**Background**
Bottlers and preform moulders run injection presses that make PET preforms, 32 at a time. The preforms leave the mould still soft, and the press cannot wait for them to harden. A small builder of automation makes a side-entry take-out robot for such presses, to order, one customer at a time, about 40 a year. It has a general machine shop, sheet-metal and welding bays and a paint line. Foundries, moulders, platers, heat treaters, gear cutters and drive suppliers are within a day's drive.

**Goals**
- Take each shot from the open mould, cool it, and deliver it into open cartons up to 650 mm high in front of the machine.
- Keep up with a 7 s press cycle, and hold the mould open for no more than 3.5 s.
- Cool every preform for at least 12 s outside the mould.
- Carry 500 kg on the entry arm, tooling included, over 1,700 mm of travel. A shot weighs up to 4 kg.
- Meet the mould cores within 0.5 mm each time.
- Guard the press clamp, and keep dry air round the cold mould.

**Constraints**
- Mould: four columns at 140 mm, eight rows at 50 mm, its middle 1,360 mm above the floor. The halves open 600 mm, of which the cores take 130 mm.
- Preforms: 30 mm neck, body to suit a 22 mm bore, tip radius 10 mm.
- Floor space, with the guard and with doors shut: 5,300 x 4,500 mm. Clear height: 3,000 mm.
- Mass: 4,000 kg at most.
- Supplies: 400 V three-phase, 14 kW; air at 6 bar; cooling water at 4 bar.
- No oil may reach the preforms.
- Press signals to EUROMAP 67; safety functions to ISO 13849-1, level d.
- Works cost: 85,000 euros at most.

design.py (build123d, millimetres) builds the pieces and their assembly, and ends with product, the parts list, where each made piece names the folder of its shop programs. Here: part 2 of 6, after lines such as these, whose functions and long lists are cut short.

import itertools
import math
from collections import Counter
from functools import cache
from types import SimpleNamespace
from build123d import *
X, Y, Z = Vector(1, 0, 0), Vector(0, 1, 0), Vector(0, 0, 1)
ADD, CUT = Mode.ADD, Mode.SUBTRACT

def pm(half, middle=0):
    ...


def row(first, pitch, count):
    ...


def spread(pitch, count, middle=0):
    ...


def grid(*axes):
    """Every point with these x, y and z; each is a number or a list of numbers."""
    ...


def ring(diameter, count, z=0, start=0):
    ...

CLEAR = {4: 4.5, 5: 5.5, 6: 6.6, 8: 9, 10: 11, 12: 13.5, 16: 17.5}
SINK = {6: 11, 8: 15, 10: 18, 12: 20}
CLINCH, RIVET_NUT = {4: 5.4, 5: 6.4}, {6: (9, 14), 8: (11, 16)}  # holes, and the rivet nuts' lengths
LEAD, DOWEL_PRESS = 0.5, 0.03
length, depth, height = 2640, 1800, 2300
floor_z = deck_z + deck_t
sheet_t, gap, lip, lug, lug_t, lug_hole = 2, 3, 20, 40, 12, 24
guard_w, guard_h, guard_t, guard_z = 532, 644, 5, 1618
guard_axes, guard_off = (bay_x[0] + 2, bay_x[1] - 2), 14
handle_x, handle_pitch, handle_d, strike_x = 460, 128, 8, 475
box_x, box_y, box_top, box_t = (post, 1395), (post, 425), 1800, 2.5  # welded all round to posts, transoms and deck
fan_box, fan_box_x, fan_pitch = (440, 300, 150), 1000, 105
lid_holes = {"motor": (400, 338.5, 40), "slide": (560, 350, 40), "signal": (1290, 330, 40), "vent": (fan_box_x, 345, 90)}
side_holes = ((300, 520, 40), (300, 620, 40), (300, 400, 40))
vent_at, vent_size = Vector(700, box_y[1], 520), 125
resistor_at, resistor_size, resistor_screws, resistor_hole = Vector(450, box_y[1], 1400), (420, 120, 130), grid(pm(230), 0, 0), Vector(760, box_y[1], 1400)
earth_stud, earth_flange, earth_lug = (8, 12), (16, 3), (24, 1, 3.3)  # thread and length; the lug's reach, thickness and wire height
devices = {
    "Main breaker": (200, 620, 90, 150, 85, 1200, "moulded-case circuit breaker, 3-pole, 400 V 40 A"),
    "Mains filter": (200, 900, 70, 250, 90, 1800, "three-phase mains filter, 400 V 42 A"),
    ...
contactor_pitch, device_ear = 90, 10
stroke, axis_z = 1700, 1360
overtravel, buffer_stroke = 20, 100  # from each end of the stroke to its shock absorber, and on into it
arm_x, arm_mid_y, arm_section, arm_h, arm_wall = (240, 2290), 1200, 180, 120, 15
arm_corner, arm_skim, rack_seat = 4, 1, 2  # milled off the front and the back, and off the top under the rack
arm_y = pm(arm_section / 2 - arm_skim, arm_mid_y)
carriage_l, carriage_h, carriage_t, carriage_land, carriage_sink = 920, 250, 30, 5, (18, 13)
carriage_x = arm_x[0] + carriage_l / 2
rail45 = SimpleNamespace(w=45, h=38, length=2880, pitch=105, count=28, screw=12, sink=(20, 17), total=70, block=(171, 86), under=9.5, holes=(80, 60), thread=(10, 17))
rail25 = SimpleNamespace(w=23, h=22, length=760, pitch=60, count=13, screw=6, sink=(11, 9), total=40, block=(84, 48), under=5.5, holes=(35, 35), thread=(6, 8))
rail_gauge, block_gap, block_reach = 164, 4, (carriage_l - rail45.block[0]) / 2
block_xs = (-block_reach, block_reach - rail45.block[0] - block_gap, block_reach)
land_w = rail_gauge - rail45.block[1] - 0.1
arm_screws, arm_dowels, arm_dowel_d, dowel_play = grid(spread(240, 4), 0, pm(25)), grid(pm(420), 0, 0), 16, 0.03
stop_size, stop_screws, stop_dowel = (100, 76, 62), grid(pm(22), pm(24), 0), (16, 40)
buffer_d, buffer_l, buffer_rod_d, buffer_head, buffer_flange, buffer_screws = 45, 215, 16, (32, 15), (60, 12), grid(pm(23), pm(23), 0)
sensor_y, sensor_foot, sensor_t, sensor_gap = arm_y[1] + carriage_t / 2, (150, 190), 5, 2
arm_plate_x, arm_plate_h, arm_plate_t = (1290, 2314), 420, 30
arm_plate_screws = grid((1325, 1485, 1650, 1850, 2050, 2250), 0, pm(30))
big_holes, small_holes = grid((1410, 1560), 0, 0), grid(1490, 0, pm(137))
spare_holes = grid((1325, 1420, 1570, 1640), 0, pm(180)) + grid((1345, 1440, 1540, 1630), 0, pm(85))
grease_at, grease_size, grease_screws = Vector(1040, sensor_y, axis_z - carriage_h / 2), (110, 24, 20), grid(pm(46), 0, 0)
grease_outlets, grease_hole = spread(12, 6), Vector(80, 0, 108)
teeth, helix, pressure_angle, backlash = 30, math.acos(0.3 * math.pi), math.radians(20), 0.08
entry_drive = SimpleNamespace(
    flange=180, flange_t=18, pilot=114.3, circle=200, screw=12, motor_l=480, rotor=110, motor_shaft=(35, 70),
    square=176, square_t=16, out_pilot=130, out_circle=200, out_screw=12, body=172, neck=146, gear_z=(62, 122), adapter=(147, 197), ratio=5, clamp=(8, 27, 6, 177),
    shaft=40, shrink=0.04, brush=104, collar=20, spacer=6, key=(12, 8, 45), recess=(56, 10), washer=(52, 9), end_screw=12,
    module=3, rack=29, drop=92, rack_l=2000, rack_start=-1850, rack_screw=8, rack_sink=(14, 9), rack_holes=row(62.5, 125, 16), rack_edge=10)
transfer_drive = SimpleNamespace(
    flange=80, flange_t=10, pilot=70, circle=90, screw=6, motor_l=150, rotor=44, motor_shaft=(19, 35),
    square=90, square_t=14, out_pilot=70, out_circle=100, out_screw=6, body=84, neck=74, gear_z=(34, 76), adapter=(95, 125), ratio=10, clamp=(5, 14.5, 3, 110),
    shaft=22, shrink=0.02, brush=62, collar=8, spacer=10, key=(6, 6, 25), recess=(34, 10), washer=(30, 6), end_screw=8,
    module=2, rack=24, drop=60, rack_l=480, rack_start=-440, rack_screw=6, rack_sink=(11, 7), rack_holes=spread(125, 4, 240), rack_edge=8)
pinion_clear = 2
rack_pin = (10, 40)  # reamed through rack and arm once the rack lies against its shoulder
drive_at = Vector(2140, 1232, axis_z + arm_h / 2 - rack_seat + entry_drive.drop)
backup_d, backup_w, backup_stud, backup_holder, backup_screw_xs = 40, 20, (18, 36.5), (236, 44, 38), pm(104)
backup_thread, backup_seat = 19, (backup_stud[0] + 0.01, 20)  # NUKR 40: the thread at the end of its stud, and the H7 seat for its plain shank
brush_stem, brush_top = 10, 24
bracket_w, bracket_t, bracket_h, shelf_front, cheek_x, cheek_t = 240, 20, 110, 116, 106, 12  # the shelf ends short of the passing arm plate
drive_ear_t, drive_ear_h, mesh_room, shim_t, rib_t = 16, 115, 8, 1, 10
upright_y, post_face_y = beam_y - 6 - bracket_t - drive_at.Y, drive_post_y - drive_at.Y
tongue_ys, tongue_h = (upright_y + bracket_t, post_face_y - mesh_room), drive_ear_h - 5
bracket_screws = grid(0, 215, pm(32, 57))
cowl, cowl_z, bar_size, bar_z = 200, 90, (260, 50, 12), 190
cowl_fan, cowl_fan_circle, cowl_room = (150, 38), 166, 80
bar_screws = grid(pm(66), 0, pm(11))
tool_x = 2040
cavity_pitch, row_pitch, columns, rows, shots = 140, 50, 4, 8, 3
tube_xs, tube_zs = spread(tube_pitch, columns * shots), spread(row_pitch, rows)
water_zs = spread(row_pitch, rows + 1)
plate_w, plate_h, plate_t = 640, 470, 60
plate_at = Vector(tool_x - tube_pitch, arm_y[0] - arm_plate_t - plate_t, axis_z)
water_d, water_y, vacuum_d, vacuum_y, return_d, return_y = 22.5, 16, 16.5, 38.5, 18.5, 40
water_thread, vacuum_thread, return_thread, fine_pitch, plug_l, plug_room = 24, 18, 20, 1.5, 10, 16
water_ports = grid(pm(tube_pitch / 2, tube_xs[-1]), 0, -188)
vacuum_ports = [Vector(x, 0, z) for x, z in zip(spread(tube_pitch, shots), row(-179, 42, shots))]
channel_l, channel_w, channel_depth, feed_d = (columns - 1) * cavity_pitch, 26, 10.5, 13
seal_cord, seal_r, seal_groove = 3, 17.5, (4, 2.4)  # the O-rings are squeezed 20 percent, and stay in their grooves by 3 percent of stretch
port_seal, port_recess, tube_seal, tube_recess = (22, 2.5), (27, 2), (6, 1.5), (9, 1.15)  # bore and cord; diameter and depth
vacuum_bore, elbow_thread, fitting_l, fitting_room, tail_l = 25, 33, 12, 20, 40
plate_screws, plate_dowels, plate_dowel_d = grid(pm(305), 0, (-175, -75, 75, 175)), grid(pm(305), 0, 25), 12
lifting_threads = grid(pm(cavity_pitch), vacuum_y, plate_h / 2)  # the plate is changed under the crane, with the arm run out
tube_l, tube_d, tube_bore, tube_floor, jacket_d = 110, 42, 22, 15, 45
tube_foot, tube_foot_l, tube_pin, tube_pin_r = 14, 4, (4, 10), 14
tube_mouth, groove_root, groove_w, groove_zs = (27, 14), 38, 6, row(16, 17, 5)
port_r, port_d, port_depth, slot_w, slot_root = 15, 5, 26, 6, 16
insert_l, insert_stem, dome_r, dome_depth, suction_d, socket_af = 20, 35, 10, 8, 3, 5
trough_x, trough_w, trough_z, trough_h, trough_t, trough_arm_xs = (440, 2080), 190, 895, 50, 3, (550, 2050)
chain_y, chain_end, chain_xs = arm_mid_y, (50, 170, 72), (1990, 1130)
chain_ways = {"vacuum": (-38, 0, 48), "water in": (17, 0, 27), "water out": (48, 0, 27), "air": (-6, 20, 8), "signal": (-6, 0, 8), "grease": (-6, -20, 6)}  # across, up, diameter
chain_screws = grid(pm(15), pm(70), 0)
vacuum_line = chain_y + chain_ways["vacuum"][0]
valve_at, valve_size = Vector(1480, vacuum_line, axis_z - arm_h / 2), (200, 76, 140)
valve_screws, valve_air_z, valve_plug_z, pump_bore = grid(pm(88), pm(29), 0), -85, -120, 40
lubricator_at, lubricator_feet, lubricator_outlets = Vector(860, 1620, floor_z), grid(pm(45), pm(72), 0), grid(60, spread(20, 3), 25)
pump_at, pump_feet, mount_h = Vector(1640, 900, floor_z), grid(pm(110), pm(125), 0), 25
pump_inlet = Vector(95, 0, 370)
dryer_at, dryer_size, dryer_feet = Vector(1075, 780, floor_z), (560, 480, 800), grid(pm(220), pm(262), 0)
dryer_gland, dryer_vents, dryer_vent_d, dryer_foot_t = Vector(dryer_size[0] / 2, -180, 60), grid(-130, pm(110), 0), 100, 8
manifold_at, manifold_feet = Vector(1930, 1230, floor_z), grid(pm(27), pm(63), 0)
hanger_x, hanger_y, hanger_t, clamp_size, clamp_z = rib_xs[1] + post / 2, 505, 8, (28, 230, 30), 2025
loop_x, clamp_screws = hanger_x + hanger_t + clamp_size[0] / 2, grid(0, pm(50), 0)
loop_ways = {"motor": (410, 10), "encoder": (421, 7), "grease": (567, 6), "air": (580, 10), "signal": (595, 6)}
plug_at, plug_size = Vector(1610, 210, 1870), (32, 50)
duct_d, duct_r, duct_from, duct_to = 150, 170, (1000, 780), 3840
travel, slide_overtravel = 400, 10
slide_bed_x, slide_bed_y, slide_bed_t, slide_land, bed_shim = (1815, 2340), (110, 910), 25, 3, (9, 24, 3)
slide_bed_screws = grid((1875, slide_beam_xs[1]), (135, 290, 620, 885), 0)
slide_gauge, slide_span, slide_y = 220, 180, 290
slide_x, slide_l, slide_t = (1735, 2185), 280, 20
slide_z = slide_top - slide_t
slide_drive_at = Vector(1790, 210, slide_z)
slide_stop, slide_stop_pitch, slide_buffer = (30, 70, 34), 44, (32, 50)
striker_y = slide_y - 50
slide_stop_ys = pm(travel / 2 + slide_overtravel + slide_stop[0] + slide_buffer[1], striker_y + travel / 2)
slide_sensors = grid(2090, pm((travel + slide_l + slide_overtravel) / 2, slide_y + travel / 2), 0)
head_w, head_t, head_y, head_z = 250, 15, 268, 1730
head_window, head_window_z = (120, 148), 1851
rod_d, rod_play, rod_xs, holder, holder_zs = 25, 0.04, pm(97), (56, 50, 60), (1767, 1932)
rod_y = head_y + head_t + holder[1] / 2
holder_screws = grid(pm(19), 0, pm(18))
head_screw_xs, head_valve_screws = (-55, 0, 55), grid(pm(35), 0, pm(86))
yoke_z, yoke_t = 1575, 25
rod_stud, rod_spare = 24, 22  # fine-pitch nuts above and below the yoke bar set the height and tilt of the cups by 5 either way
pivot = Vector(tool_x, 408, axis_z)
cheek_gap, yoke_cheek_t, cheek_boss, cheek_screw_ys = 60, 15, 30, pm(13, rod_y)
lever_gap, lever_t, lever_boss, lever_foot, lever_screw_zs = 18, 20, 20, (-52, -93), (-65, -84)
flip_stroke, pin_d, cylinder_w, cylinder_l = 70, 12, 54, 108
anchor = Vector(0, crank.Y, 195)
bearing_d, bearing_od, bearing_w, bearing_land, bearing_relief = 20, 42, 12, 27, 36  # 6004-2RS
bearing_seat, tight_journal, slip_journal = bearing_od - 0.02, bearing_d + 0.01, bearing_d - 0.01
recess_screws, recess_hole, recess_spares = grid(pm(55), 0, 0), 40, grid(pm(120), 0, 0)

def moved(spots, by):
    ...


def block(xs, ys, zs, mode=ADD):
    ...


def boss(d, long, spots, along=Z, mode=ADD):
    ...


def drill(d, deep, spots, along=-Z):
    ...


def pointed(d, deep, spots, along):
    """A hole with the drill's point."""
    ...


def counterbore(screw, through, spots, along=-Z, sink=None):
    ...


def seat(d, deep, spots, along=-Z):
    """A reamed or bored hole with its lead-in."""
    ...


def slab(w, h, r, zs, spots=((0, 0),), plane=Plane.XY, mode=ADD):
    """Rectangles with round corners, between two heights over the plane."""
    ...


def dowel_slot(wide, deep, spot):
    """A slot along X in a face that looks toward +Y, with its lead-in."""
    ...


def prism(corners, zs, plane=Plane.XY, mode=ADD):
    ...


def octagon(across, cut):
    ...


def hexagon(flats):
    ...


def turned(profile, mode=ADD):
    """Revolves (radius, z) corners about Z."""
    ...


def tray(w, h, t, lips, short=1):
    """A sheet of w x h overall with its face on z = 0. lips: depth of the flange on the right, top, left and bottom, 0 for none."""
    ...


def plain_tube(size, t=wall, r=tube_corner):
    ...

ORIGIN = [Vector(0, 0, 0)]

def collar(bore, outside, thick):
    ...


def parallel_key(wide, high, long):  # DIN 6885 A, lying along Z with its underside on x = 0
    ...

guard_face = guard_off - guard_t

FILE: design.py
def make_guard_handle():
    grip, end = handle_d / 2 - guard_off, handle_pitch / 2
    with BuildPart() as handle:
        with BuildLine() as bow:
            FilletPolyline((0, guard_face, -end), (0, grip, -end), (0, grip, end), (0, guard_face, end), radius=8)
        with BuildSketch(Plane((0, guard_face, -end), z_dir=-Y)):
            Circle(handle_d / 2)
        sweep(path=bow.line)
        drill(4, 9, grid(0, guard_face, pm(end)), -Y)
    return handle.part


def make_guard_strike():
    with BuildPart() as clip:
        block(pm(18), pm(guard_t / 2 + 1), (-24, 1))
        block(pm(18), pm(guard_t / 2), (-24, 0), CUT)
    return clip.part


# ---------------------------------------------------------------- control box
box_w, box_d, box_h = box_x[1] - box_x[0], box_y[1] - box_y[0], box_top - floor_z
box_place = Location(Plane((sum(box_x) / 2, box_y[1], floor_z + box_h / 2), x_dir=-X, z_dir=Y))
device_spots = {name: grid(pm(contactor_pitch / 2, v[0] + contactor_pitch / 2) if name == "Contactor" else v[0], box_y[1] - box_t, v[1]) for name, v in devices.items()}


def device_ears(name):
    w, h = devices[name][2:4]
    return [Vector(s * (w / 2 - device_ear), 0, s * (h + device_ear + 4) / 2) for s in (-1, 1)]


def inside(place, spots):
    return [(place.inverse() * Pos(s)).position for s in spots]


def make_control_box():
    with BuildPart() as sheet:
        tray(box_w, box_h, box_t, [box_d, 0, box_d, 0])
        drill(CLINCH[5], box_t, inside(box_place, [s + e + Y * box_t for name, spots in device_spots.items() for s in spots for e in device_ears(name)] + moved(resistor_screws, resistor_at)))
        drill(40, box_t, inside(box_place, [resistor_hole]))
        slab(vent_size, vent_size, 3, (-box_t, 0), inside(box_place, [vent_at]), mode=CUT)
        for y, z, d in side_holes:
            drill(d, box_t, inside(box_place, grid(box_x[1], y, z)), X)
    return sheet.part


def make_control_lid():
    with BuildPart() as sheet:
        slab(box_w, box_d, box_t, (-box_t, 0))
        for x, y, d in lid_holes.values():
            drill(d, box_t, grid(x - sum(box_x) / 2, y - sum(box_y) / 2, 0))
    return sheet.part


fan_at = Vector(-110, 40, 0)


def make_fan_box():
    with BuildPart() as sheet:
        tray(fan_box[0], fan_box[1], sheet_t, [fan_box[2]] * 4)
        drill(115, sheet_t, [fan_at])
        drill(CLINCH[4], sheet_t, moved(grid(pm(fan_pitch / 2), pm(fan_pitch / 2), 0), fan_at))
        drill(lid_holes["vent"][2], sheet_t, grid(0, -fan_box[1] / 2, lid_holes["vent"][1] - box_y[1]), Y)
    return sheet.part


def make_fan_box_front():
    with BuildPart() as sheet:
        slab(fan_box[0], fan_box[1], 4, (0, sheet_t))
    return sheet.part


def make_box_fan():
    with BuildPart() as fan:
        slab(120, 120, 6, (0, 25))
        drill(114, 25, ORIGIN, Z)
        boss(48, 25, ORIGIN)
        for k in range(7):
            with Locations(Rot(0, 0, 360 * k / 7)):
                block((20, 58), pm(9), (11, 13))
        drill(CLEAR[4], 25, grid(pm(fan_pitch / 2), pm(fan_pitch / 2), 0), Z)
    return fan.part


def make_brake_resistor():
    """Wire-wound tubes in a slotted cage, which stands off the wall on two feet."""
    w, h, d = resistor_size
    with BuildPart() as resistor:
        block(pm(w / 2 + 32), pm(h / 2), (0, 3))
        block(pm(w / 2), pm(h / 2), (0, d))
        block(pm(w / 2 - 3), pm(h / 2), (0, 30), CUT)
        block(pm(w / 2 - 3), pm(h / 2 - 2), (32, d - 2), CUT)
        slab(8, d - 60, 8, pm(h / 2), grid(spread(20, 19), d / 2 + 15, 0), Plane.XZ, CUT)
        boss(40, w, grid(-w / 2, pm(26), d / 2 + 15), X)
        drill(CLEAR[5], 3, resistor_screws, Z)
    return resistor.part


def make_vent_filter():
    with BuildPart() as grille:
        slab(vent_size + 24, vent_size + 24, 5, (0, 6))
        slab(vent_size, vent_size, 3, (-18, 0))
        slab(vent_size - 14, 7, 7, (-18, 6), grid(0, spread(12, 9), 0), mode=CUT)
    return grille.part


@cache
def device(name):
    """A unit on the back wall: foot with two ears, case, and a terminal ledge at top and bottom."""
    w, h, d = devices[name][2:5]
    with BuildPart() as unit:
        block(pm(w / 2), (-4, 0), pm(h / 2 + device_ear + 4))
        block(pm(w / 2), (-0.7 * d, 0), pm(h / 2))
        block(pm(w / 2), (-d, 0), pm(0.3 * h))
        block(pm(0.3 * w), (-d, 1.5 - d), (0, 0.2 * h), CUT)
        drill(6, 6, grid(spread(14, min(int(w / 15), 10)), -0.7 * d, pm(0.4 * h)), Y)
        drill(CLEAR[5], 4, device_ears(name), -Y)
    return unit.part


def gland(d, bore):
    with BuildPart() as part:
        turned([(0, -d / 2 - 1), (d / 2, -d / 2 - 1), (d / 2, d - 2), (d / 2 - 3, d + 4), (0, d + 4)])
        for zs in ((0, 7), (12, d - 2)):
            prism(hexagon(d + 4), zs)
        drill(bore, 2 * d, grid(0, 0, d + 4))
    return part.part


def gland_nut(d):
    with BuildPart() as part:
        prism(hexagon(1.25 * d), (0, 5))
        drill(d, 5, ORIGIN, Z)
    return part.part


def make_earth_stud():
    (d, long), (flange, thick) = earth_stud, earth_flange
    with BuildPart() as stud:
        turned([(0, -thick), (flange / 2, -thick), (flange / 2, 0), (d / 2, 0), (d / 2, long - 0.6), (d / 2 - 0.6, long), (0, long)])
    return stud.part


def make_earth_lug():
    reach, thick, high = earth_lug
    with BuildPart() as terminal:
        boss(15, thick, ORIGIN)
        block((0, reach / 2 + 2), pm(3), (0, thick))
        boss(2 * high - 0.2, reach / 2, grid(reach / 2, 0, high), X)
        drill(8.4, thick, ORIGIN, Z)
    return terminal.part


def make_encoder_plug():
    d, long = plug_size
    with BuildPart() as plug:
        slab(d, d, 5, (0, long))
        drill(loop_ways["encoder"][1], long, ORIGIN, Z)
    return plug.part


def make_cable_clamp():
    thick, long, high = clamp_size
    with BuildPart() as clamp:
        slab(thick, long, 3, pm(high / 2), [(thick / 2, 0)])
        for y, d in loop_ways.values():
            drill(d, high, grid(thick / 2, y - hanger_y, high / 2))
        drill(CLEAR[6], thick, clamp_screws, X)
    return clamp.part


# ---------------------------------------------------------------- linear guides, stops, sensors
def rail_section(g, play=0.0):
    a, waist = g.w / 2 + play, g.w / 2 - 3 + play
    half = [(a, 0), (a, 0.3 * g.h + play), (waist, 0.3 * g.h + 3 + play), (waist, 0.7 * g.h - 3 - play), (a, 0.7 * g.h - play), (a, g.h - 2 + play), (a - 2, g.h + play)]
    return half + [(-y, z) for y, z in half[::-1]]


def guide_rail(g):
    with BuildPart() as rail:
        prism(rail_section(g), pm(g.length / 2), Plane.YZ)
        counterbore(g.screw, g.h, grid(spread(g.pitch, g.count), 0, g.h), sink=g.sink)
    return rail.part


def block_holes(g):
    return grid(pm(g.holes[0] / 2), pm(g.holes[1] / 2), 0)


def guide_block(g):
    long, wide = g.block
    with BuildPart() as runner:
        block(pm(0.36 * long), pm(wide / 2), (g.under, g.total))
        block(pm(long / 2), pm(wide / 2 - 1), (g.under, g.total - 2))
        prism(rail_section(g, 0.03), pm(long / 2), Plane.YZ, CUT)
        drill(*g.thread, moved(block_holes(g), Z * g.total))
    return runner.part


stop_face = Location(Plane((stop_size[0] / 2, 0, stop_size[2] / 2), x_dir=Y, z_dir=X))


def make_entry_stop():
    long, wide, high = stop_size
    with BuildPart() as stop:
        slab(long, wide, 3, (0, high))
        counterbore(12, high, moved(stop_screws, Z * high))
        seat(stop_dowel[0] - DOWEL_PRESS, high, ORIGIN, Z)
        drill(8, 16, [(stop_face * Pos(s)).position for s in buffer_screws], -X)
    return stop.part


def make_entry_buffer():
    side, t = buffer_flange
    with BuildPart() as body:
        slab(side, side, 4, (0, t))
        turned([(0, 0), (buffer_d / 2, 0), (buffer_d / 2, buffer_l - 2), (buffer_d / 2 - 2, buffer_l), (0, buffer_l)])
        drill(buffer_rod_d + 0.05, buffer_l - t, grid(0, 0, buffer_l))
        drill(CLEAR[8], t, buffer_screws, Z)
        boss(buffer_head[0] + 0.05, buffer_stroke + buffer_head[1], grid(0, 0, 2 * t), mode=CUT)
    return body.part


def make_buffer_rod():
    """Piston, rod and head; gas in the body holds it out."""
    piston = 2 * buffer_flange[1] + buffer_stroke
    with BuildPart() as rod:
        boss(buffer_rod_d, buffer_l + buffer_stroke - piston, grid(0, 0, piston))
        boss(*buffer_head, grid(0, 0, (piston, buffer_l + buffer_stroke)))
    return rod.part


def make_transfer_stop():
    long, wide, high = slide_stop
    with BuildPart() as stop:
        slab(long, wide, 3, (0, high))
        counterbore(8, high, grid(0, pm(slide_stop_pitch / 2), high))
        drill(8, long, grid(-long / 2, 0, high / 2), X)
    return stop.part


def make_sensor_bracket():
    with BuildPart() as plate:
        slab(32, sensor_foot[1] + 32, 6, (0, sensor_t), [(0, sensor_foot[1] / 2)])
        drill(12, sensor_t, ORIGIN, Z)
        drill(CLEAR[6], sensor_t, grid(0, sensor_foot, 0), Z)
    return plate.part


def make_proximity_switch():
    with BuildPart() as switch:
        turned([(0, 0), (5.2, 0), (5.2, 4), (6, 4), (6, 62), (4, 66), (4, 72), (0, 72)])
    return switch.part


# ---------------------------------------------------------------- servo drives
def pitch_radius(s):
    return teeth * s.module / math.cos(helix) / 2


def pinion_zs(s):
    """Lower face and hub face, under the reducer's flange."""
    return pinion_clear - s.drop, -s.collar - s.spacer


def shaft_end(s):
    return pinion_zs(s)[0] + s.recess[1] + 1


def key_place(s):
    return Pos(s.shaft / 2 - 0.6 * s.key[1], 0, (shaft_end(s) + pinion_zs(s)[1]) / 2)


def rotor_profile(s, play=0.0):
    """Shaft, core, brake disc and encoder disc."""
    r, shaft, long = s.rotor / 2 + 10 * play, s.motor_shaft[0] / 2 + play, s.motor_l
    steps = [(0.14, r), (0.56, shaft), (0.63, 0.8 * r), (0.66, shaft), (0.73, 0.5 * r), (0.75, 0)]
    profile, before = [(0, -s.motor_shaft[1]), (shaft, -s.motor_shaft[1])], shaft
    for share, radius in steps:
        z = round(share * long) + (play if radius < before else -play)
        profile += [(before, z), (radius, z)]
        before = radius
    return profile


def servo_rotor(s):
    with BuildPart() as rotor:
        turned(rotor_profile(s))
    return rotor.part


def servo_flange(s):
    prism(octagon(s.flange, s.flange / 16), (0, s.flange_t))
    boss(s.pilot - 0.04, 3, ORIGIN, -Z)
    drill(CLEAR[s.screw], s.flange_t, ring(s.circle, 4, 0, 45), Z)
    turned(rotor_profile(s, 0.05), CUT)


def make_entry_motor():
    """The fan in the top of the cowl blows down four ducts and over the ribs."""
    s = entry_drive
    plenum = s.motor_l - cowl_room
    with BuildPart() as motor:
        prism(octagon(s.flange - 8, 46), (s.flange_t, cowl_z))
        prism(octagon(cowl, 20), (cowl_z, s.motor_l))
        for turn in range(0, 360, 90):
            with Locations(Rot(0, 0, turn)):
                for x in (-32, -24, -16, 16, 24, 32):
                    block(pm(2, x), (s.flange / 2 - 9, s.flange / 2), (s.flange_t, cowl_z), CUT)
                for x in (-40, -13, 13, 40):
                    block(pm(4, x), (cowl / 2 - 2.5, cowl / 2), (cowl_z, s.motor_l), CUT)
                block(pm(40), (s.flange / 2 - 8, cowl / 2 - 6), (cowl_z, plenum + 30), CUT)
                block(pm(40), (0, cowl / 2 - 6), (plenum, plenum + 30), CUT)
        drill(21, s.motor_l - cowl_z, ring(s.circle, 4, s.motor_l, 45))
        drill(cowl_fan[0] + 1, s.motor_l - plenum, grid(0, 0, s.motor_l))
        drill(4, 10, ring(cowl_fan_circle, 4, s.motor_l))
        block((cowl / 2 - 3, cowl / 2 + 14), pm(50), (cowl_z + 10, cowl_z + 90))
        block((cowl / 2 - 3, cowl / 2 + 20), pm(40), (s.motor_l - 130, s.motor_l - 30))
        drill(6, 14, moved(bar_screws, (0, -cowl / 2, bar_z)), Y)
        servo_flange(s)
    return motor.part


def make_motor_fan():
    d, deep = cowl_fan
    with BuildPart() as fan:
        turned([(d / 2 - 3, -deep), (d / 2, -deep), (d / 2, 0), (cowl_fan_circle / 2 + 6, 0), (cowl_fan_circle / 2 + 6, 3), (d / 2 - 3, 3)])
        boss(60, deep + 3, grid(0, 0, -deep))
        for r in row(36, 9, 4):
            turned([(r, 1), (r + 2, 1), (r + 2, 3), (r, 3)])
        for k in range(5):
            with Locations(Rot(0, 0, 72 * k)):
                block((25, d / 2 - 1), pm(2), (1, 3))
                with Locations(Pos(0, 0, -deep / 2) * Rot(35, 0, 0)):
                    block((20, d / 2 - 7), pm(18), pm(1))
        drill(CLEAR[4], 3, ring(cowl_fan_circle, 4), Z)
    return fan.part


def make_transfer_motor():
    s = transfer_drive
    with BuildPart() as motor:
        prism(octagon(s.flange, 26), (s.flange_t, s.motor_l - 32))
        prism(octagon(s.flange, 8), (s.motor_l - 32, s.motor_l))
        drill(12, 32, ring(s.circle, 4, s.motor_l, 45))
        block(pm(14), (s.flange / 2 - 1, s.flange / 2 + 16), (s.motor_l - 56, s.motor_l - 6))
        servo_flange(s)
    return motor.part


def sun_radius(s):
    return round((s.body / 2 - 10) / (s.ratio - 1), 1)


def clamp_spot(s):
    return Vector(*s.clamp[1:])


def reducer_housing(s):
    (low, high), (under, top), ring_r, hub = s.gear_z, s.adapter, s.body / 2 - 10, 0.8 * s.motor_shaft[0]
    with BuildPart() as housing:
        prism(octagon(s.square, s.square / 16), (0, s.square_t))
        turned([(0, 2 - s.collar), (s.out_pilot / 2 - 0.02, 2 - s.collar), (s.out_pilot / 2 - 0.02, 0), (s.neck / 2, 0), (s.neck / 2, low - 12), (s.body / 2, low),
                (s.body / 2, high), (s.neck / 2 - 3, high), (s.neck / 2 - 3, under), (0, under)])
        prism(octagon(s.flange, s.flange / 16), (under, top))
        turned([(s.body / 2 - 0.6, low + 22), (s.body / 2, low + 22), (s.body / 2, low + 23), (s.body / 2 - 0.6, low + 23)], CUT)
        boss(s.body / 18, 4, ring((s.body + s.neck) / 2 - 2, 8, high, 22.5))
        turned([(0, -s.collar), (0.7 * s.shaft + 0.05, -s.collar), (0.7 * s.shaft + 0.05, low - 0.05), (ring_r + 0.3, low - 0.05), (ring_r + 0.3, high - 6),
                (hub + 0.05, high - 6), (hub + 0.05, under), (1.5 * hub, under), (1.5 * hub, top - 4), (s.pilot / 2, top - 4), (s.pilot / 2, top), (0, top)], CUT)
        drill(1.8 * s.clamp[0], s.flange / 2, [clamp_spot(s)], Y)
        drill(s.screw, top - under, ring(s.circle, 4, top, 45))
        drill(CLEAR[s.out_screw] if s is entry_drive else s.out_screw, s.square_t, ring(s.out_circle, 4, 0, 45), Z)
    return housing.part


def reducer_carrier(s):
    """Output shaft and carrier with its three planets; the teeth are left off."""
    (low, high), ring_r, sun = s.gear_z, s.body / 2 - 10, sun_radius(s)
    with BuildPart() as carrier:
        turned([(0, shaft_end(s)), (s.shaft / 2 - 1, shaft_end(s)), (s.shaft / 2, shaft_end(s) + 1), (s.shaft / 2, -s.collar), (0.7 * s.shaft, -s.collar),
                (0.7 * s.shaft, low), (ring_r - 6, low), (ring_r - 6, low + 12), (0, low + 12)])
        boss(ring_r - sun, high - low - 20, ring(ring_r + sun, 3, low + 12))
        with Locations(key_place(s)):
            add(parallel_key(*s.key), mode=CUT)
        drill(s.end_screw, 2.5 * s.end_screw, grid(0, 0, shaft_end(s)), Z)
    return carrier.part


def reducer_sun(s):
    """Sun gear and the slit clamp hub for the motor shaft."""
    (low, high), top, hub, screw = s.gear_z, s.adapter[1], 0.8 * s.motor_shaft[0], s.clamp[0]
    with BuildPart() as sun:
        turned([(0, low + 12.05), (sun_radius(s) - 0.3, low + 12.05), (sun_radius(s) - 0.3, high - 6), (hub, high - 6), (hub, top - 6), (0, top - 6)])
        boss(2.8 * hub, top - s.adapter[0] - 11, grid(0, 0, s.adapter[0] + 5))
        drill(s.motor_shaft[0], s.motor_shaft[1] + 1, grid(0, 0, top))
        block((0, 2 * hub), pm(0.75), (s.adapter[0], top), CUT)
        drill(1.8 * screw, 2 * hub, [clamp_spot(s)], Y)
        drill(CLEAR[screw], s.clamp[2], [clamp_spot(s)], -Y)
        drill(screw, 2 * hub, [clamp_spot(s)], -Y)
    return sun.part


def pinion(s):
    """It is shrunk onto the shaft, which carries three times the peak torque; the key only clocks it."""
    r, (low, top), face = pitch_radius(s), pinion_zs(s), s.rack - pinion_clear
    angle = math.atan(math.tan(pressure_angle) / math.cos(helix))
    base, root, tip = r * math.cos(angle), r - 1.25 * s.module, r + s.module
    slant = math.degrees(math.tan(helix) / r)

    def flank(radius, side, k):
        roll = math.acos(min(base / radius, 1))
        half = math.pi / 2 / teeth - backlash / r + math.tan(angle) - angle - math.tan(roll) + roll
        return Vector(0, -radius).rotate(Axis.Z, 360 * k / teeth + side * math.degrees(half) + slant * pinion_clear)

    with BuildSketch(Plane.XY.offset(low)) as outline:
        with BuildLine():
            for k in range(teeth):
                for side in (-1, 1):
                    ThreePointArc(flank(root, side, k), flank(r, side, k), flank(tip, side, k))
                Line(flank(tip, -1, k), flank(tip, 1, k))
                Line(flank(root, 1, k), flank(root, -1, (k + 1) % teeth))
        make_face()
    with BuildPart() as gear:
        add(Solid.extrude_linear_with_rotation(outline.sketch.face(), (0, 0, low), (0, 0, face), slant * face))
        boss(round(1.7 * s.shaft), top - low - face, grid(0, 0, low + face))
        drill(s.shaft - s.shrink, top - low, grid(0, 0, top))
        drill(*s.recess, grid(0, 0, low), Z)
        block((0, s.shaft / 2 + 0.4 * s.key[1] + 0.2), pm(s.key[0] / 2), (low, top), CUT)
    return gear.part


def rack_screws(s):
    return grid(s.rack_holes, s.rack_edge + s.module - s.rack, s.rack)


rack_pin_at = Vector(entry_drive.rack_l / 2, rack_screws(entry_drive)[0].Y, entry_drive.rack)


def rack(s):
    """Its pitch line lies on y = 0."""
    pitch, lean = math.pi * s.module / math.cos(helix), math.tan(pressure_angle) / math.cos(helix)
    tooth = [(pitch / 4 - 1.25 * s.module * lean, -1.25 * s.module), (pitch / 4 + s.module * lean, s.module)]
    tooth += [(pitch - x, y) for x, y in tooth[::-1]]
    corners = [(k * pitch + x, y) for k in range(-3, round(s.rack_l / pitch) + 2) for x, y in tooth]
    with BuildPart() as toothed:
        with BuildSketch():
            with BuildLine():
                Polyline(*corners, (corners[-1][0], s.module - s.rack), (corners[0][0], s.module - s.rack), close=True)
            make_face()
        extrude(amount=s.rack / math.cos(helix), dir=(math.sin(helix), 0, math.cos(helix)))
        block((0, s.rack_l), pm(s.rack), (-1, s.rack + 1), Mode.INTERSECT)
        counterbore(s.rack_screw, s.rack, rack_screws(s), sink=s.rack_sink)
        if s is entry_drive:
            drill(rack_pin[0], s.rack, [rack_pin_at])
    return toothed.part


def grease_brush(s):
    """About its hollow stem; the bristles lie on the pinion's teeth."""
    low, reach = pinion_zs(s)[0] + 3, s.brush - pitch_radius(s) - s.module - 0.2
    with BuildPart() as brush:
        boss(6, brush_top, ORIGIN)
        boss(brush_stem, bracket_t + 12, grid(0, 0, -bracket_t))
        boss(16, -bracket_t - low, grid(0, 0, low))
        block((0, reach), pm(6), (low, low + s.rack - 8))
    return brush.part


rack_back = entry_drive.module - entry_drive.rack - pitch_radius(entry_drive)
backup_y = rack_back - backup_d / 2


def make_backup_holder():
    long, wide, high = backup_holder
    with BuildPart() as holder:
        slab(long, wide, 3, (0, high))
        drill(backup_stud[0], high, ORIGIN, Z)
        seat(*backup_seat, ORIGIN, Z)
        drill(10, high, grid(backup_screw_xs, 0, 0), Z)
    return holder.part


def backup_race(play=0.0):
    return [(14 + play, -backup_w - 1), (14 + play, 2 - backup_w + play), (11 + play, 2 - backup_w + play), (11 + play, -4 - play), (14 + play, -4 - play), (14 + play, -1)]


def make_backup_stud():
    d, long = backup_stud
    with BuildPart() as stud:
        turned([(0, -backup_w - 1), *backup_race(), (14, 0), (d / 2, 0), (d / 2, long), (0, long)])
        prism(hexagon(8), (-backup_w - 1, 5 - backup_w), mode=CUT)
    return stud.part


def make_backup_roller():
    with BuildPart() as roller:
        turned([*backup_race(0.03), (backup_d / 2, -1), (backup_d / 2, -backup_w - 1)])
    return roller.part


def sleeve_profile(bore, outside, long, edge=0.3):
    a, b = bore / 2, outside / 2
    return [(a + edge, 0), (b - edge, 0), (b, edge), (b, long - edge), (b - edge, long), (a + edge, long), (a, long - edge), (a, edge)]


entry_spacer = sleeve_profile(entry_drive.shaft + 0.1, 54, entry_drive.spacer)
transfer_spacer = sleeve_profile(transfer_drive.shaft + 0.1, 30, transfer_drive.spacer)
lever_spacer, water_jacket = sleeve_profile(bearing_d + 0.1, 26, lever_gap), sleeve_profile(tube_d, jacket_d, tube_l)


def make_entry_spacer():
    with BuildPart() as sleeve:
        turned(entry_spacer)
    return sleeve.part


def make_transfer_spacer():
    with BuildPart() as sleeve:
        turned(transfer_spacer)
    return sleeve.part


def end_washer(outside, thick, screw):
    hole, cone = CLEAR[screw] / 2, 1.12 * screw
    with BuildPart() as washer:
        turned([(hole, 0), (outside / 2, 0), (outside / 2, thick - LEAD), (outside / 2 - LEAD, thick), (cone, thick), (hole, thick - cone + hole)])
    return washer.part


def make_entry_washer():
    return end_washer(*entry_drive.washer, entry_drive.end_screw)


def make_transfer_washer():
    return end_washer(*transfer_drive.washer, transfer_drive.end_screw)


def make_bracket_shelf():
    with BuildPart() as plate:
        block(pm(bracket_w / 2), (-shelf_front, upright_y), (-bracket_t, 0))
        seat(entry_drive.out_pilot, bracket_t, ORIGIN)
        drill(entry_drive.out_screw, bracket_t, ring(entry_drive.out_circle, 4, 0, 45))
        counterbore(10, bracket_t, grid(backup_screw_xs, backup_y, 0))
        drill(CLEAR[brush_stem], bracket_t, grid(-entry_drive.brush, 0, 0))
    return plate.part


def make_bracket_upright():
    with BuildPart() as plate:
        slab(bracket_w, bracket_h, 4, (-bracket_t, 0), [(0, bracket_h / 2 - bracket_t)], Plane.XZ)
    return plate.part


def tongue(t, hole):
    with BuildPart() as plate:
        slab(tongue_ys[1] - tongue_ys[0], tongue_h, 4, pm(t / 2), [(sum(tongue_ys) / 2, tongue_h / 2)], Plane.YZ)
        drill(hole, t, moved(bracket_screws, -X * t / 2), X)
    return plate.part


def make_bracket_tongue():
    """It stands on the beam, inside an ear of the post."""
    return tongue(bracket_t, 16)


def make_drive_shim():  # as many are fitted as the welded ears leave room for
    return tongue(shim_t, 17.5)


def make_bracket_cheek():
    with BuildPart() as plate:
        prism([(0, 10), (0, bracket_h - bracket_t), (-48, bracket_h - bracket_t), (-48, 0), (-10, 0)], pm(cheek_t / 2), Plane.YZ)
    return plate.part


def make_motor_bar():
    with BuildPart() as plate:
        slab(bar_size[0], bar_size[1], 3, (0, bar_size[2]), plane=Plane.XZ)
        counterbore(6, bar_size[2], moved(bar_screws, (0, -bar_size[2], 0)), Y)
        drill(9, bar_size[2], grid(pm(bar_size[0] / 2 - 13), 0, 0), -Y)
    return plate.part


# ---------------------------------------------------------------- arm and take-out plate
block_screws = [b + Vector(s.X, 0, s.Y) for b in grid(block_xs, 0, pm(rail_gauge / 2)) for s in block_holes(rail45)]
entry_rack_at = drive_at + Vector(entry_drive.rack_start, -pitch_radius(entry_drive), -entry_drive.drop)
arm_l, arm_d, arm_side = arm_x[1] - arm_x[0], arm_y[1] - arm_y[0], arm_wall - arm_skim
rack_shoulder = drive_at.Y + rack_back - arm_y[0]
tube_spots = grid(tube_xs, 0, tube_zs)
tube_ports = [s + Z * r for s in tube_spots for r in pm(port_r)]
tube_pins = moved(tube_spots, X * tube_pin_r)
return_x = water_ports[1].X
# The plugged mouths of the galleries: thread, then the spots on each face with the way out of it
plug_mouths = {
    "Water plug": (water_thread, [(grid(s * plate_w / 2, water_y, water_zs), X * s) for s in (1, -1)]),
    "Vacuum plug": (vacuum_thread, [(grid(tube_xs, vacuum_y, s * plate_h / 2), Z * s) for s in (1, -1)]),
    "Return plug": (return_thread, [(grid(return_x, return_y, s * plate_h / 2), Z * s) for s in (1, -1)] + [(grid(return_x, plate_t, water_zs[-1]), Y)]),
}

def make_carriage():
    """The land on its back lies between the blocks, and takes the arm's moment off their screws."""
    thick = carriage_t + carriage_land
    with BuildPart() as plate:
        slab(carriage_l, carriage_h, 10, (-thick, 0), plane=Plane.XZ)
        for side in (-1, 1):
            block(pm(carriage_l / 2), (carriage_t, thick), (side * land_w / 2, side * carriage_h / 2), CUT)
        counterbore(rail45.thread[0], carriage_t, block_screws, Y, carriage_sink)
        drill(12, thick, arm_screws + [Vector(s.X, 0, s.Y) for s in stop_screws], Y)
        seat(arm_dowel_d - DOWEL_PRESS, thick, arm_dowels, Y)
        seat(stop_dowel[0] + dowel_play, thick, grid(0, thick, 0), -Y)
        drill(6, carriage_t, [grease_hole], Y)
        drill(5, 16, moved(grease_screws, (grease_at.X - carriage_x, carriage_t / 2, -carriage_h / 2)), Z)
    return plate.part


arm_rear = Vector(carriage_l / 2, arm_d, arm_h / 2)
arm_dowel_hole, arm_slot = arm_rear + arm_dowels[0], (arm_dowel_d + dowel_play, arm_side, arm_rear + arm_dowels[1])


def make_arm():
    """Hollow extrusion with milled faces and a shouldered seat for the rack; the screws to the carriage are driven through holes in its front wall."""
    start = Vector(arm_x[0], arm_y[0], axis_z - arm_h / 2)
    on_seat = entry_rack_at - start - Z * entry_drive.rack
    with BuildPart() as tube:
        with Locations((0, -arm_skim, 0)):
            add(plain_tube((arm_l, arm_section, arm_h), arm_wall, arm_corner))
        block((0, arm_l), (0, arm_d), (0, arm_h), Mode.INTERSECT)
        block((0, arm_l), (rack_shoulder, arm_d), (arm_h - rack_seat, arm_h), CUT)
        drill(22, arm_side, moved(arm_screws, (carriage_l / 2, 0, arm_h / 2)), Y)
        drill(CLEAR[12], arm_side, moved(arm_screws, arm_rear), -Y)
        seat(arm_dowel_d + dowel_play, arm_side, [arm_dowel_hole], -Y)
        dowel_slot(*arm_slot)
        drill(10, arm_side, moved(arm_plate_screws, (-arm_x[0], 0, arm_h / 2)), Y)
        drill(8, arm_wall, moved(rack_screws(entry_drive), on_seat))
        seat(rack_pin[0] - DOWEL_PRESS, arm_wall, [rack_pin_at + on_seat])
        drill(6, arm_wall, moved(valve_screws, valve_at - start) + moved(chain_screws, (chain_xs[1] - arm_x[0], arm_d / 2, 0)), Z)
    return tube.part


arm_plate_tool = Vector(plate_at.X - arm_plate_x[0], 0, 0)
arm_plate_ports = ((vacuum_ports, vacuum_bore, elbow_thread), (water_ports, return_d, water_thread))


def make_arm_plate():
    start = (-arm_plate_x[0], 0, 0)
    long = arm_plate_x[1] - arm_plate_x[0]
    with BuildPart() as plate:
        slab(long, arm_plate_h, 10, (-arm_plate_t, 0), [(long / 2, 0)], Plane.XZ)
        drill(100, arm_plate_t, moved(big_holes, start), Y)
        drill(60, arm_plate_t, moved(small_holes, start), Y)
        drill(CLEAR[10], arm_plate_t, moved(spare_holes, start), Y)
        slab(150, 110, 15, (-18, 0), grid(spread(180, 3, arm_plate_tool.X), 130, 0), Plane.XZ, CUT)  # weight-saving pockets
        counterbore(10, arm_plate_t, moved(arm_plate_screws, start), Y)
        drill(12, arm_plate_t, moved(plate_screws, arm_plate_tool), Y)
        seat(plate_dowel_d - DOWEL_PRESS, arm_plate_t, moved(plate_dowels, arm_plate_tool), Y)
        for spots, bore, thread in arm_plate_ports:
            drill(bore, arm_plate_t, moved(spots, arm_plate_tool), Y)
            drill(thread, fitting_room, moved(spots, arm_plate_tool + Y * arm_plate_t), -Y)
    return plate.part


def racetracks(wide, deep, mode):
    slab(channel_l + wide, wide, wide, (-plate_t, deep - plate_t), [(s.X, s.Z) for s in vacuum_ports], Plane.XZ, mode)


plate_slot = (plate_dowel_d + dowel_play, 22, plate_dowels[1] + Y * plate_t)


def make_take_out_plate():
    """Water enters the lowest of the level galleries, rises through one row of tubes after the other, driving the air before it, and comes down the return bore.
    A vacuum gallery stands behind each column, and a channel in the back, with an O-ring round it, joins the four of each shot."""
    back = Y * plate_t
    with BuildPart() as plate:
        slab(plate_w, plate_h, 6, (-plate_t, 0), plane=Plane.XZ)
        racetracks(2 * seal_r + seal_groove[0], seal_groove[1], CUT)
        racetracks(2 * seal_r - seal_groove[0], seal_groove[1], ADD)
        racetracks(channel_w, channel_depth, CUT)
        counterbore(12, plate_t, plate_screws, Y)
        seat(plate_dowel_d + dowel_play, plate_t, [plate_dowels[0] + back], -Y)
        dowel_slot(*plate_slot)
        drill(CLEAR[10], plate_t, [plate_dowels[1]], Y)  # drains the slot
        drill(12, 28, lifting_threads)
        drill(water_d, plate_w, grid(-plate_w / 2, water_y, water_zs), X)
        drill(vacuum_d, plate_h, grid(tube_xs, vacuum_y, plate_h / 2))
        drill(return_d, plate_h, grid(return_x, return_y, plate_h / 2))
        pointed(return_d, plate_t - water_y + 4, [water_ports[0] + back], -Y)
        drill(return_d - 0.5, plate_t - water_y, grid(return_x, plate_t, water_zs[-1]), -Y)
        drill(return_d - 0.5, plate_t - return_y, [water_ports[1] + back], -Y)
        drill(*port_recess, moved(water_ports, back), -Y)
        for thread, mouths in plug_mouths.values():
            for spots, out in mouths:
                drill(thread, plug_room, spots, -out)
        drill(feed_d, plate_t - vacuum_y, [s + back + X * x for s in vacuum_ports for x in spread(cavity_pitch, columns)], -Y)
        drill(8, vacuum_y, tube_spots, Y)
        drill(tube_foot, tube_foot_l + LEAD, tube_spots, Y)
        drill(tube_pin[0] - DOWEL_PRESS, 8, tube_pins, Y)
        drill(port_d, water_y + 2, tube_ports, Y)
        drill(*tube_recess, tube_ports, Y)
    return plate.part


def make_channel_seal():
    """As it lies in its groove."""
    with BuildPart() as cord:
        with BuildLine() as way:
            Line((-channel_l / 2, -seal_r), (channel_l / 2, -seal_r))
            CenterArc((channel_l / 2, 0), seal_r, -90, 180)
            Line((channel_l / 2, seal_r), (-channel_l / 2, seal_r))
            CenterArc((-channel_l / 2, 0), seal_r, 90, 180)
        with BuildSketch(Plane((-channel_l / 2, -seal_r, 0), z_dir=X)):
            Circle(seal_cord / 2)
        sweep(path=way.line)
    return cord.part


tube_spigot = [(tube_foot / 2 - LEAD, -tube_foot_l), (tube_foot / 2 - 0.04, LEAD - tube_foot_l), (tube_foot / 2 - 0.04, 0)]
tube_outside = [(tube_d / 2 - LEAD, 0), (tube_d / 2 - 0.02, LEAD), (tube_d / 2 - 0.02, tube_l - LEAD), (tube_d / 2 - LEAD, tube_l)]
tube_inside = [(tube_mouth[0] / 2, tube_l), (tube_bore / 2, tube_l - tube_mouth[1]), (tube_bore / 2, tube_floor), (CLEAR[8] / 2, tube_floor), (CLEAR[8] / 2, -tube_foot_l)]
slot_zs = (groove_zs[0] + groove_w / 2, groove_zs[-1] + groove_w / 2)


def make_cooling_tube():
    """Water comes along the lower slot, rises half round in the five grooves and leaves by the upper slot.
    The spigot centres the tube, a dowel clocks it, and its foot closes on an O-ring at each port."""
    with BuildPart() as tube:
        turned(tube_spigot + tube_outside + tube_inside)
        for z in groove_zs:
            turned([(groove_root / 2, z), (tube_d / 2, z), (tube_d / 2, z + groove_w), (groove_root / 2, z + groove_w)], CUT)
        for side in (-1, 1):
            slab(slot_w, slot_zs[1] - slot_zs[0], slot_w, (side * slot_root, side * tube_d), [(0, sum(slot_zs) / 2)], Plane.YZ, CUT)
        drill(tube_pin[0] + 0.2, tube_pin[1] / 2 + 1, grid(0, -tube_pin_r, 0), Z)
        pointed(port_d, port_depth, grid(pm(port_r), 0, 0), Z)
    return tube.part


def make_water_jacket():
    with BuildPart() as sleeve:
        turned(water_jacket)
    return sleeve.part


insert_outside = [(3.4, -insert_stem), (4, 0.6 - insert_stem), (4, -3), (3.2, -2.2), (3.2, 0), (tube_bore / 2 - 0.35, 0), (tube_bore / 2 - 0.05, 0.3), (tube_bore / 2 - 0.05, insert_l)]
socket_zs = (insert_l - dome_depth - 6, insert_l - dome_depth + 1)


def make_tube_insert():
    """The dome that the preform's tip sits in; its hollow stem is the tube's screw and carries the vacuum."""
    with BuildPart() as insert:
        turned([(0, -insert_stem), *insert_outside, (0, insert_l)])
        with Locations((0, 0, insert_l - dome_depth + dome_r)):
            Sphere(dome_r, mode=CUT)
        drill(suction_d, insert_l + insert_stem, grid(0, 0, insert_l))
        prism(hexagon(socket_af), socket_zs, mode=CUT)
    return insert.part


@cache
def gallery_plug(d):  # DIN 906
    with BuildPart() as plug:
        turned([(0, -plug_l), (d / 2 - 1, -plug_l), (d / 2, 1 - plug_l), (d / 2, 0), (0, 0)])
        prism(hexagon(d / 2), (-5, 0), mode=CUT)
    return plug.part


elbow_h, elbow_reach = vacuum_line - arm_y[0], 16 + tail_l


def make_hose_elbow():
    with BuildPart() as elbow:
        boss(elbow_thread, fitting_l, ORIGIN, -Z)
        prism(hexagon(41), (0, 12))
        block(pm(16), pm(16), (12, elbow_h + 16))
        boss(vacuum_bore + 2, elbow_reach, grid(0, 0, elbow_h), -X)
        drill(vacuum_bore, fitting_l + elbow_h + 12, grid(0, 0, -fitting_l), Z)
        drill(vacuum_bore - 2, elbow_reach, grid(0, 0, elbow_h), -X)
    return elbow.part


def make_hose_tail():
    with BuildPart() as tail:
        boss(water_thread, fitting_l, ORIGIN, -Z)
        prism(hexagon(27), (0, 8))
        boss(19, tail_l, ORIGIN)
        drill(15, fitting_l + tail_l, grid(0, 0, tail_l))
    return tail.part


valve_end, valve_outlet_zs = valve_size[0] / 2 - 24, [s.Z + arm_h / 2 for s in vacuum_ports]


def make_shot_valves():
    w, d, h = valve_size
    with BuildPart() as valves:
        block(pm(w / 2), pm(d / 2), (-10, 0))
        block(pm(valve_end), pm(d / 2), (-h, 0))
        slab(40, d - 30, 4, (-h - 30, -h), grid(spread(48, shots), 0, 0))
        boss(pump_bore, tail_l, grid(-valve_end, 0, -chain_end[2] / 2), -X)
        boss(30, tail_l, grid(-valve_end, 0, valve_air_z), -X)
        boss(14, tail_l, grid(-valve_end, 0, valve_plug_z), -X)
        boss(vacuum_bore + 2, tail_l, grid(valve_end, 0, valve_outlet_zs), X)
        drill(CLEAR[6], 10, valve_screws)
    return valves.part


def make_grease_distributor():
    w, d, h = grease_size
    with BuildPart() as manifold:
        block(pm(w / 2), pm(d / 2), (-h, 0))
        boss(8, 10, grid(grease_outlets, 0, -h), -Z)
        boss(10, 10, grid(0, -d / 2, -h / 2), -Y)
        drill(CLEAR[5], h, grease_screws)
    return manifold.part


def make_chain_end():
    long, wide, high = chain_end
    with BuildPart() as bracket:
        slab(long, wide, 4, (0, high))
        for y, z, d in chain_ways.values():
            drill(d + 1, long, grid(-long / 2, y, high / 2 + z), X)
        drill(CLEAR[6], high, chain_screws, Z)
    return bracket.part


trough_mid = sum(trough_x) / 2


def make_chain_trough():
    with BuildPart() as sheet:
        tray(trough_x[1] - trough_x[0], trough_w, trough_t, [0, trough_h, 0, trough_h])
        drill(CLEAR[5], trough_t, grid([x - trough_mid for x in trough_arm_xs], pm(60), 0))
        drill(CLEAR[6], trough_t, moved(chain_screws, (chain_xs[0] - trough_mid, 0, 0)))
    return sheet.part


# ---------------------------------------------------------------- pump, dryer, water, air
def make_vacuum_pump():
    with BuildPart() as pump:
        slab(260, 290, 10, (0, 6))
        block((-130, 60), pm(80), (6, 70))
        boss(330, 110, grid(40, 0, 190), X)
        boss(180, 24, grid(150, 0, 190), X)
        boss(176, 220, grid(40, 0, 190), -X)
        for spot in ring(176, 16):
            boss(10, 170, grid(40, spot.X, 190 + spot.Y), -X)
        boss(84, 230, grid(60, pm(58), 62), -X)
        block((-110, -10), pm(50), (270, 320))
        boss(90, 70, grid(95, 0, 345))
        boss(44, 50, grid(95, 0, 415))  # relief valve
        boss(pump_bore, 45 + tail_l, [pump_inlet], X)
        drill(CLEAR[8], 6, pump_feet, Z)
    return pump.part


def make_rubber_mount():
    with BuildPart() as mount:
        boss(30, mount_h, ORIGIN)
        boss(8, mount_h + 26, grid(0, 0, -10))
    return mount.part


def make_air_dryer():
    """The air that dries its desiccant comes and goes through the deck."""
    w, d, h = dryer_size
    with BuildPart() as dryer:
        slab(w, d, 12, (0, h))
        block(pm(w / 2 - 30), pm(d / 2 + 40), (0, dryer_foot_t))
        for z in row(120, 36, 10):
            block((w / 2 - 8, w / 2), pm(d / 2 - 60), (z, z + 18), CUT)
        block((w / 2 - 3, w / 2), pm(70), (h - 170, h - 80), CUT)
        boss(duct_d - 4, 50, grid(duct_from[0] - dryer_at.X, 0, h))
        drill(duct_d - 10, 120, grid(duct_from[0] - dryer_at.X, 0, h + 50))
        boss(20, 16, [dryer_gland], X)
        boss(dryer_vent_d, 40, dryer_vents, -Z)
        drill(dryer_vent_d - 6, 100, moved(dryer_vents, -Z * 40), Z)
        drill(CLEAR[8], dryer_foot_t, dryer_feet, Z)
    return dryer.part


def make_dry_air_duct():
    """From the dryer up through the roof, along it, and down into the mould cover."""
    run, level = duct_to - duct_from[0], height + duct_d / 2 + 10 - floor_z - dryer_size[2]
    with BuildPart() as duct:
        with BuildLine() as way:
            FilletPolyline((0, 0, 0), (0, 0, level), (run - 990, 0, level), (run - 440, 0, level + 135), (run, 0, level + 135), (run, 0, level - 105), radius=duct_r)
        with BuildSketch():
            Circle(duct_d / 2)
            Circle(duct_d / 2 - 2, mode=CUT)
        sweep(path=way.line)
        path = way.wire()
        with Locations(*[Plane(path.position_at(s, PositionMode.LENGTH), z_dir=path.tangent_at(s, PositionMode.LENGTH)) for s in row(path.length - 110, -45, 24)]):
            add(collar(duct_d - 2, duct_d + 8, 8))
    return duct.part


def make_duct_clip():
    with BuildPart() as clip:
        add(collar(duct_d, duct_d + 1.6, 12))
        block((duct_d / 2 + 0.4, duct_d / 2 + 10), pm(12), (0, 12))
    return clip.part


def make_water_manifold():
    with BuildPart() as manifold:
        slab(80, 150, 6, (0, 6))
        block(pm(32), pm(50), (6, 110))
        boss(19, 30, grid(0, pm(22), 110))
        boss(34, 40, grid(-32, pm(22), 85), -X)
        boss(36, 44, grid(0, -50, 45), -Y)
        drill(CLEAR[8], 6, manifold_feet, Z)
    return manifold.part


def make_central_lubricator():
    with BuildPart() as pump:
        slab(120, 170, 8, (0, 6))
        slab(120, 116, 8, (6, 110))
        boss(110, 210, grid(0, 0, 110))
        boss(12, 15, lubricator_outlets, X)
        boss(14, 12, grid(0, -58, 70), -Y)
        drill(CLEAR[8], 6, lubricator_feet, Z)
    return pump.part


def make_air_set():
    """Dump valve, filter-regulator, oil-mist filter and two outlets, on the wall z = 0 and standing out along +Z. The air touches the preforms, and carries no oil."""
    with BuildPart() as unit:
        block(pm(66), pm(12), (0, 3))
        block(pm(40), (-40, 0), (0, 12))
        block((-52, 52), (-55, -15), (12, 62))
        boss(36, 44, grid(-26, -15, 37), Y)
        boss(18, 22, grid(28, -15, 37), Y)
        boss(26, 50, grid(-52, -35, 37), -X)
        boss(16, 20, grid(52, -35, 37), X)
        boss(12, 20, grid(52, -35, 53), X)
        drill(CLEAR[5], 3, recess_screws, Z)
    return unit.part


def make_air_bowl():
    with BuildPart() as bowl:
        turned([(0, 0), (20, 0), (20, -62), (14, -74), (5, -74), (5, -86), (0, -86)])
    return bowl.part


def make_air_gauge():
    with BuildPart() as gauge:
        turned([(0, 0), (8, 0), (8, 8), (21, 10), (21, 24), (18, 24), (18, 22), (0, 22)])
    return gauge.part


# ---------------------------------------------------------------- transfer slide, head and flip unit
slide_stage = Location(Plane(slide_drive_at, x_dir=-Y, z_dir=-Z))
slide_rack_place = slide_stage * Pos(transfer_drive.rack_start, -pitch_radius(transfer_drive), -transfer_drive.drop)
slide_rack_screws = [(slide_rack_place * Pos(s)).position for s in rack_screws(transfer_drive)]
slide_rail_xs, slide_rail_y = pm(slide_gauge / 2, tool_x), slide_y + travel / 2 + 20
slide_rail_screws = grid(slide_rail_xs, spread(rail25.pitch, rail25.count, slide_rail_y), 0)
slide_blocks = grid(slide_rail_xs, pm(slide_span / 2, slide_y), 0)
slide_block_screws = [b + s for b in slide_blocks for s in block_holes(rail25)]
slide_reducer_screws = moved(ring(transfer_drive.out_circle, 4, 0, 45), (slide_drive_at.X, slide_drive_at.Y, 0))
head_screws = grid([tool_x + x for x in head_screw_xs], head_y + head_t / 2, 0)
rod_spots = grid([tool_x + x for x in rod_xs], rod_y, 0)


slide_land_xs = pm((slide_gauge - rail25.w) / 2, tool_x - slide_bed_x[0])


def make_transfer_bed():
    """The seats of rails and rack lie on z = 0; the land between the rails is their shoulder."""
    def on(spots, z=0):
        return [Vector(s.X - slide_bed_x[0], s.Y - slide_bed_y[0], z) for s in spots]

    w, long, zs = slide_bed_x[1] - slide_bed_x[0], slide_bed_y[1] - slide_bed_y[0], (-slide_land, slide_bed_t - slide_land)
    with BuildPart() as plate:
        slab(w, long, 6, zs, [(w / 2, long / 2)])
        for xs in zip((0, w), slide_land_xs):
            block(xs, (0, long), (-slide_land, 0), CUT)
        slab(90, 150, 15, zs, on(grid(tool_x - 20, (310, 530), 0)), mode=CUT)
        counterbore(8, slide_bed_t, on(slide_bed_screws), Z)
        drill(6, slide_bed_t, on(slide_rail_screws + slide_rack_screws), Z)
        drill(8, slide_bed_t, on(grid(pm(slide_stop_pitch / 2, tool_x), slide_stop_ys, 0), -slide_land), Z)
        drill(12, slide_bed_t, on(slide_sensors, -slide_land), Z)
    return plate.part


def make_slide_plate():
    def on(spots):
        return moved(spots, (-tool_x, -slide_y, 0))

    with BuildPart() as plate:
        slab(slide_x[1] - slide_x[0], slide_l, 8, (-slide_t, 0), [(sum(slide_x) / 2 - tool_x, 0)])
        slab(110, 110, 15, (-slide_t, 0), on(grid(1815, 345, 0)), mode=CUT)
        seat(transfer_drive.out_pilot, slide_t, on(grid(slide_drive_at.X, slide_drive_at.Y, 0)))
        counterbore(6, slide_t, on(slide_reducer_screws))
        counterbore(6, slide_t, on(moved(slide_block_screws, -Z * slide_t)), Z)
        counterbore(8, slide_t, on(head_screws))
        counterbore(10, slide_t, on(rod_spots))
        drill(CLEAR[brush_stem], slide_t, on(grid(slide_drive_at.X, slide_drive_at.Y + transfer_drive.brush, 0)))
        drill(8, slide_t, on(grid(pm(slide_stop_pitch / 2, tool_x), striker_y, 0)))
    return plate.part


holder_spots = grid(rod_xs, 0, holder_zs)
head_h = slide_z - head_z


def make_head_plate():
    with BuildPart() as plate:
        slab(head_w, head_h, 3, (-head_t, 0), [(0, head_h / 2)], Plane.XZ)
        slab(*head_window, 8, (-head_t, 0), [(0, head_window_z - head_z)], Plane.XZ, CUT)
        counterbore(6, head_t, [h + s - Z * head_z for h in holder_spots for s in holder_screws], Y, (SINK[6], 6))
        drill(CLEAR[5], head_t, moved(head_valve_screws, (0, 0, head_window_z - head_z)), Y)
        drill(8, 24, grid(head_screw_xs, head_t / 2, head_h))
    return plate.part


def make_rod_holder():
    with BuildPart() as clamp:
        slab(holder[0], holder[1], 2, pm(holder[2] / 2))
        seat(rod_d, holder[2], grid(0, 0, holder[2] / 2))
        drill(6, 18, moved(holder_screws, (0, -holder[1] / 2, 0)), Y)
        drill(8, holder[1] / 2, grid(0, holder[1] / 2, 0), -Y)
    return clamp.part


rod_end, rod_stud_l = yoke_z - rod_spare, yoke_t + 2 * rod_spare
rod_l, rod_thread, rod_relief = slide_z - rod_end, 28, (10.8, 4)
rod_tip = [(rod_relief[0], 0), (rod_stud / 2, 1.5), (rod_stud / 2, rod_stud_l)]


def make_hanger_rod():
    r, (neck, wide) = (rod_d - rod_play) / 2, rod_relief
    with BuildPart() as rod:
        turned([(0, 0), *rod_tip, (r, rod_stud_l + LEAD), (r, rod_l - 1), (r - 1, rod_l), (0, rod_l)])
        turned([(neck, rod_stud_l - wide), (r, rod_stud_l - wide), (r, rod_stud_l), (neck, rod_stud_l)], CUT)
        drill(10, rod_thread, grid(0, 0, rod_l))
    return rod.part


def make_head_valves():
    """Flip valve and vacuum ejector on one base."""
    with BuildPart() as valves:
        block(pm(48), (0, 14), pm(96))
        block((-44, -4), (14, 56), (-70, 70))
        block((4, 44), (14, 50), (-70, 50))
        block(pm(12, -20), (-10, 0), (0, 55))
        boss(10, 14, grid((-34, -14, 14, 34), 34, -70), -Z)
        boss(12, 14, grid(-24, 34, 70))
        drill(5, 12, head_valve_screws, Y)
    return valves.part


def make_silencer():
    with BuildPart() as silencer:
        prism(hexagon(26), (0, 6))
        turned([(0, 6), (12, 6), (8, 22), (0, 22)])
    return silencer.part


cheek_xs = pm((cheek_gap + yoke_cheek_t) / 2)


def make_yoke_bar():
    with BuildPart() as plate:
        slab(head_w - 6, holder[1], 4, (0, yoke_t))
        drill(rod_stud + 0.5, yoke_t, grid(rod_xs, 0, 0), Z)
        counterbore(8, yoke_t, grid(cheek_xs, [y - rod_y for y in cheek_screw_ys], yoke_t))
    return plate.part


def round_end(before, centre, r, after):
    """Line, arc and line that run anticlockwise round a circle between two corners."""
    def touch(p, side):
        reach = Vector(p) - Vector(centre)
        return Vector(centre) + reach.normalized().rotate(Axis.Z, side * math.degrees(math.acos(r / reach.length))) * r

    a, b = touch(before, 1), touch(after, -1)
    Line(before, a)
    TangentArc(a, b, tangent=a - Vector(before))
    Line(b, after)


def make_right_cheek():
    """About the flip axis; the bearing goes in from the inner face."""
    front, top = head_y + head_t - pivot.Y, yoke_z - pivot.Z
    with BuildPart() as cheek:
        with BuildSketch(Plane.YZ):
            with BuildLine():
                Polyline((-16, top), (front, top), (front, 105))
                round_end((front, 105), (0, 0), cheek_boss, (-16, top))
            make_face()
            with Locations((-88, 150)):
                Circle(22, mode=CUT)
        extrude(amount=yoke_cheek_t)
        drill(bearing_relief, yoke_cheek_t, ORIGIN, X)
        seat(bearing_seat, bearing_w, ORIGIN, X)
        seat(pin_d + 0.02, yoke_cheek_t, [anchor], X)
        drill(8, 24, grid(yoke_cheek_t / 2, [y - pivot.Y for y in cheek_screw_ys], top))
    return cheek.part


def make_left_cheek():
    with BuildPart() as cheek:
        add(mirror(make_right_cheek(), Plane.YZ, mode=Mode.PRIVATE))
    return cheek.part
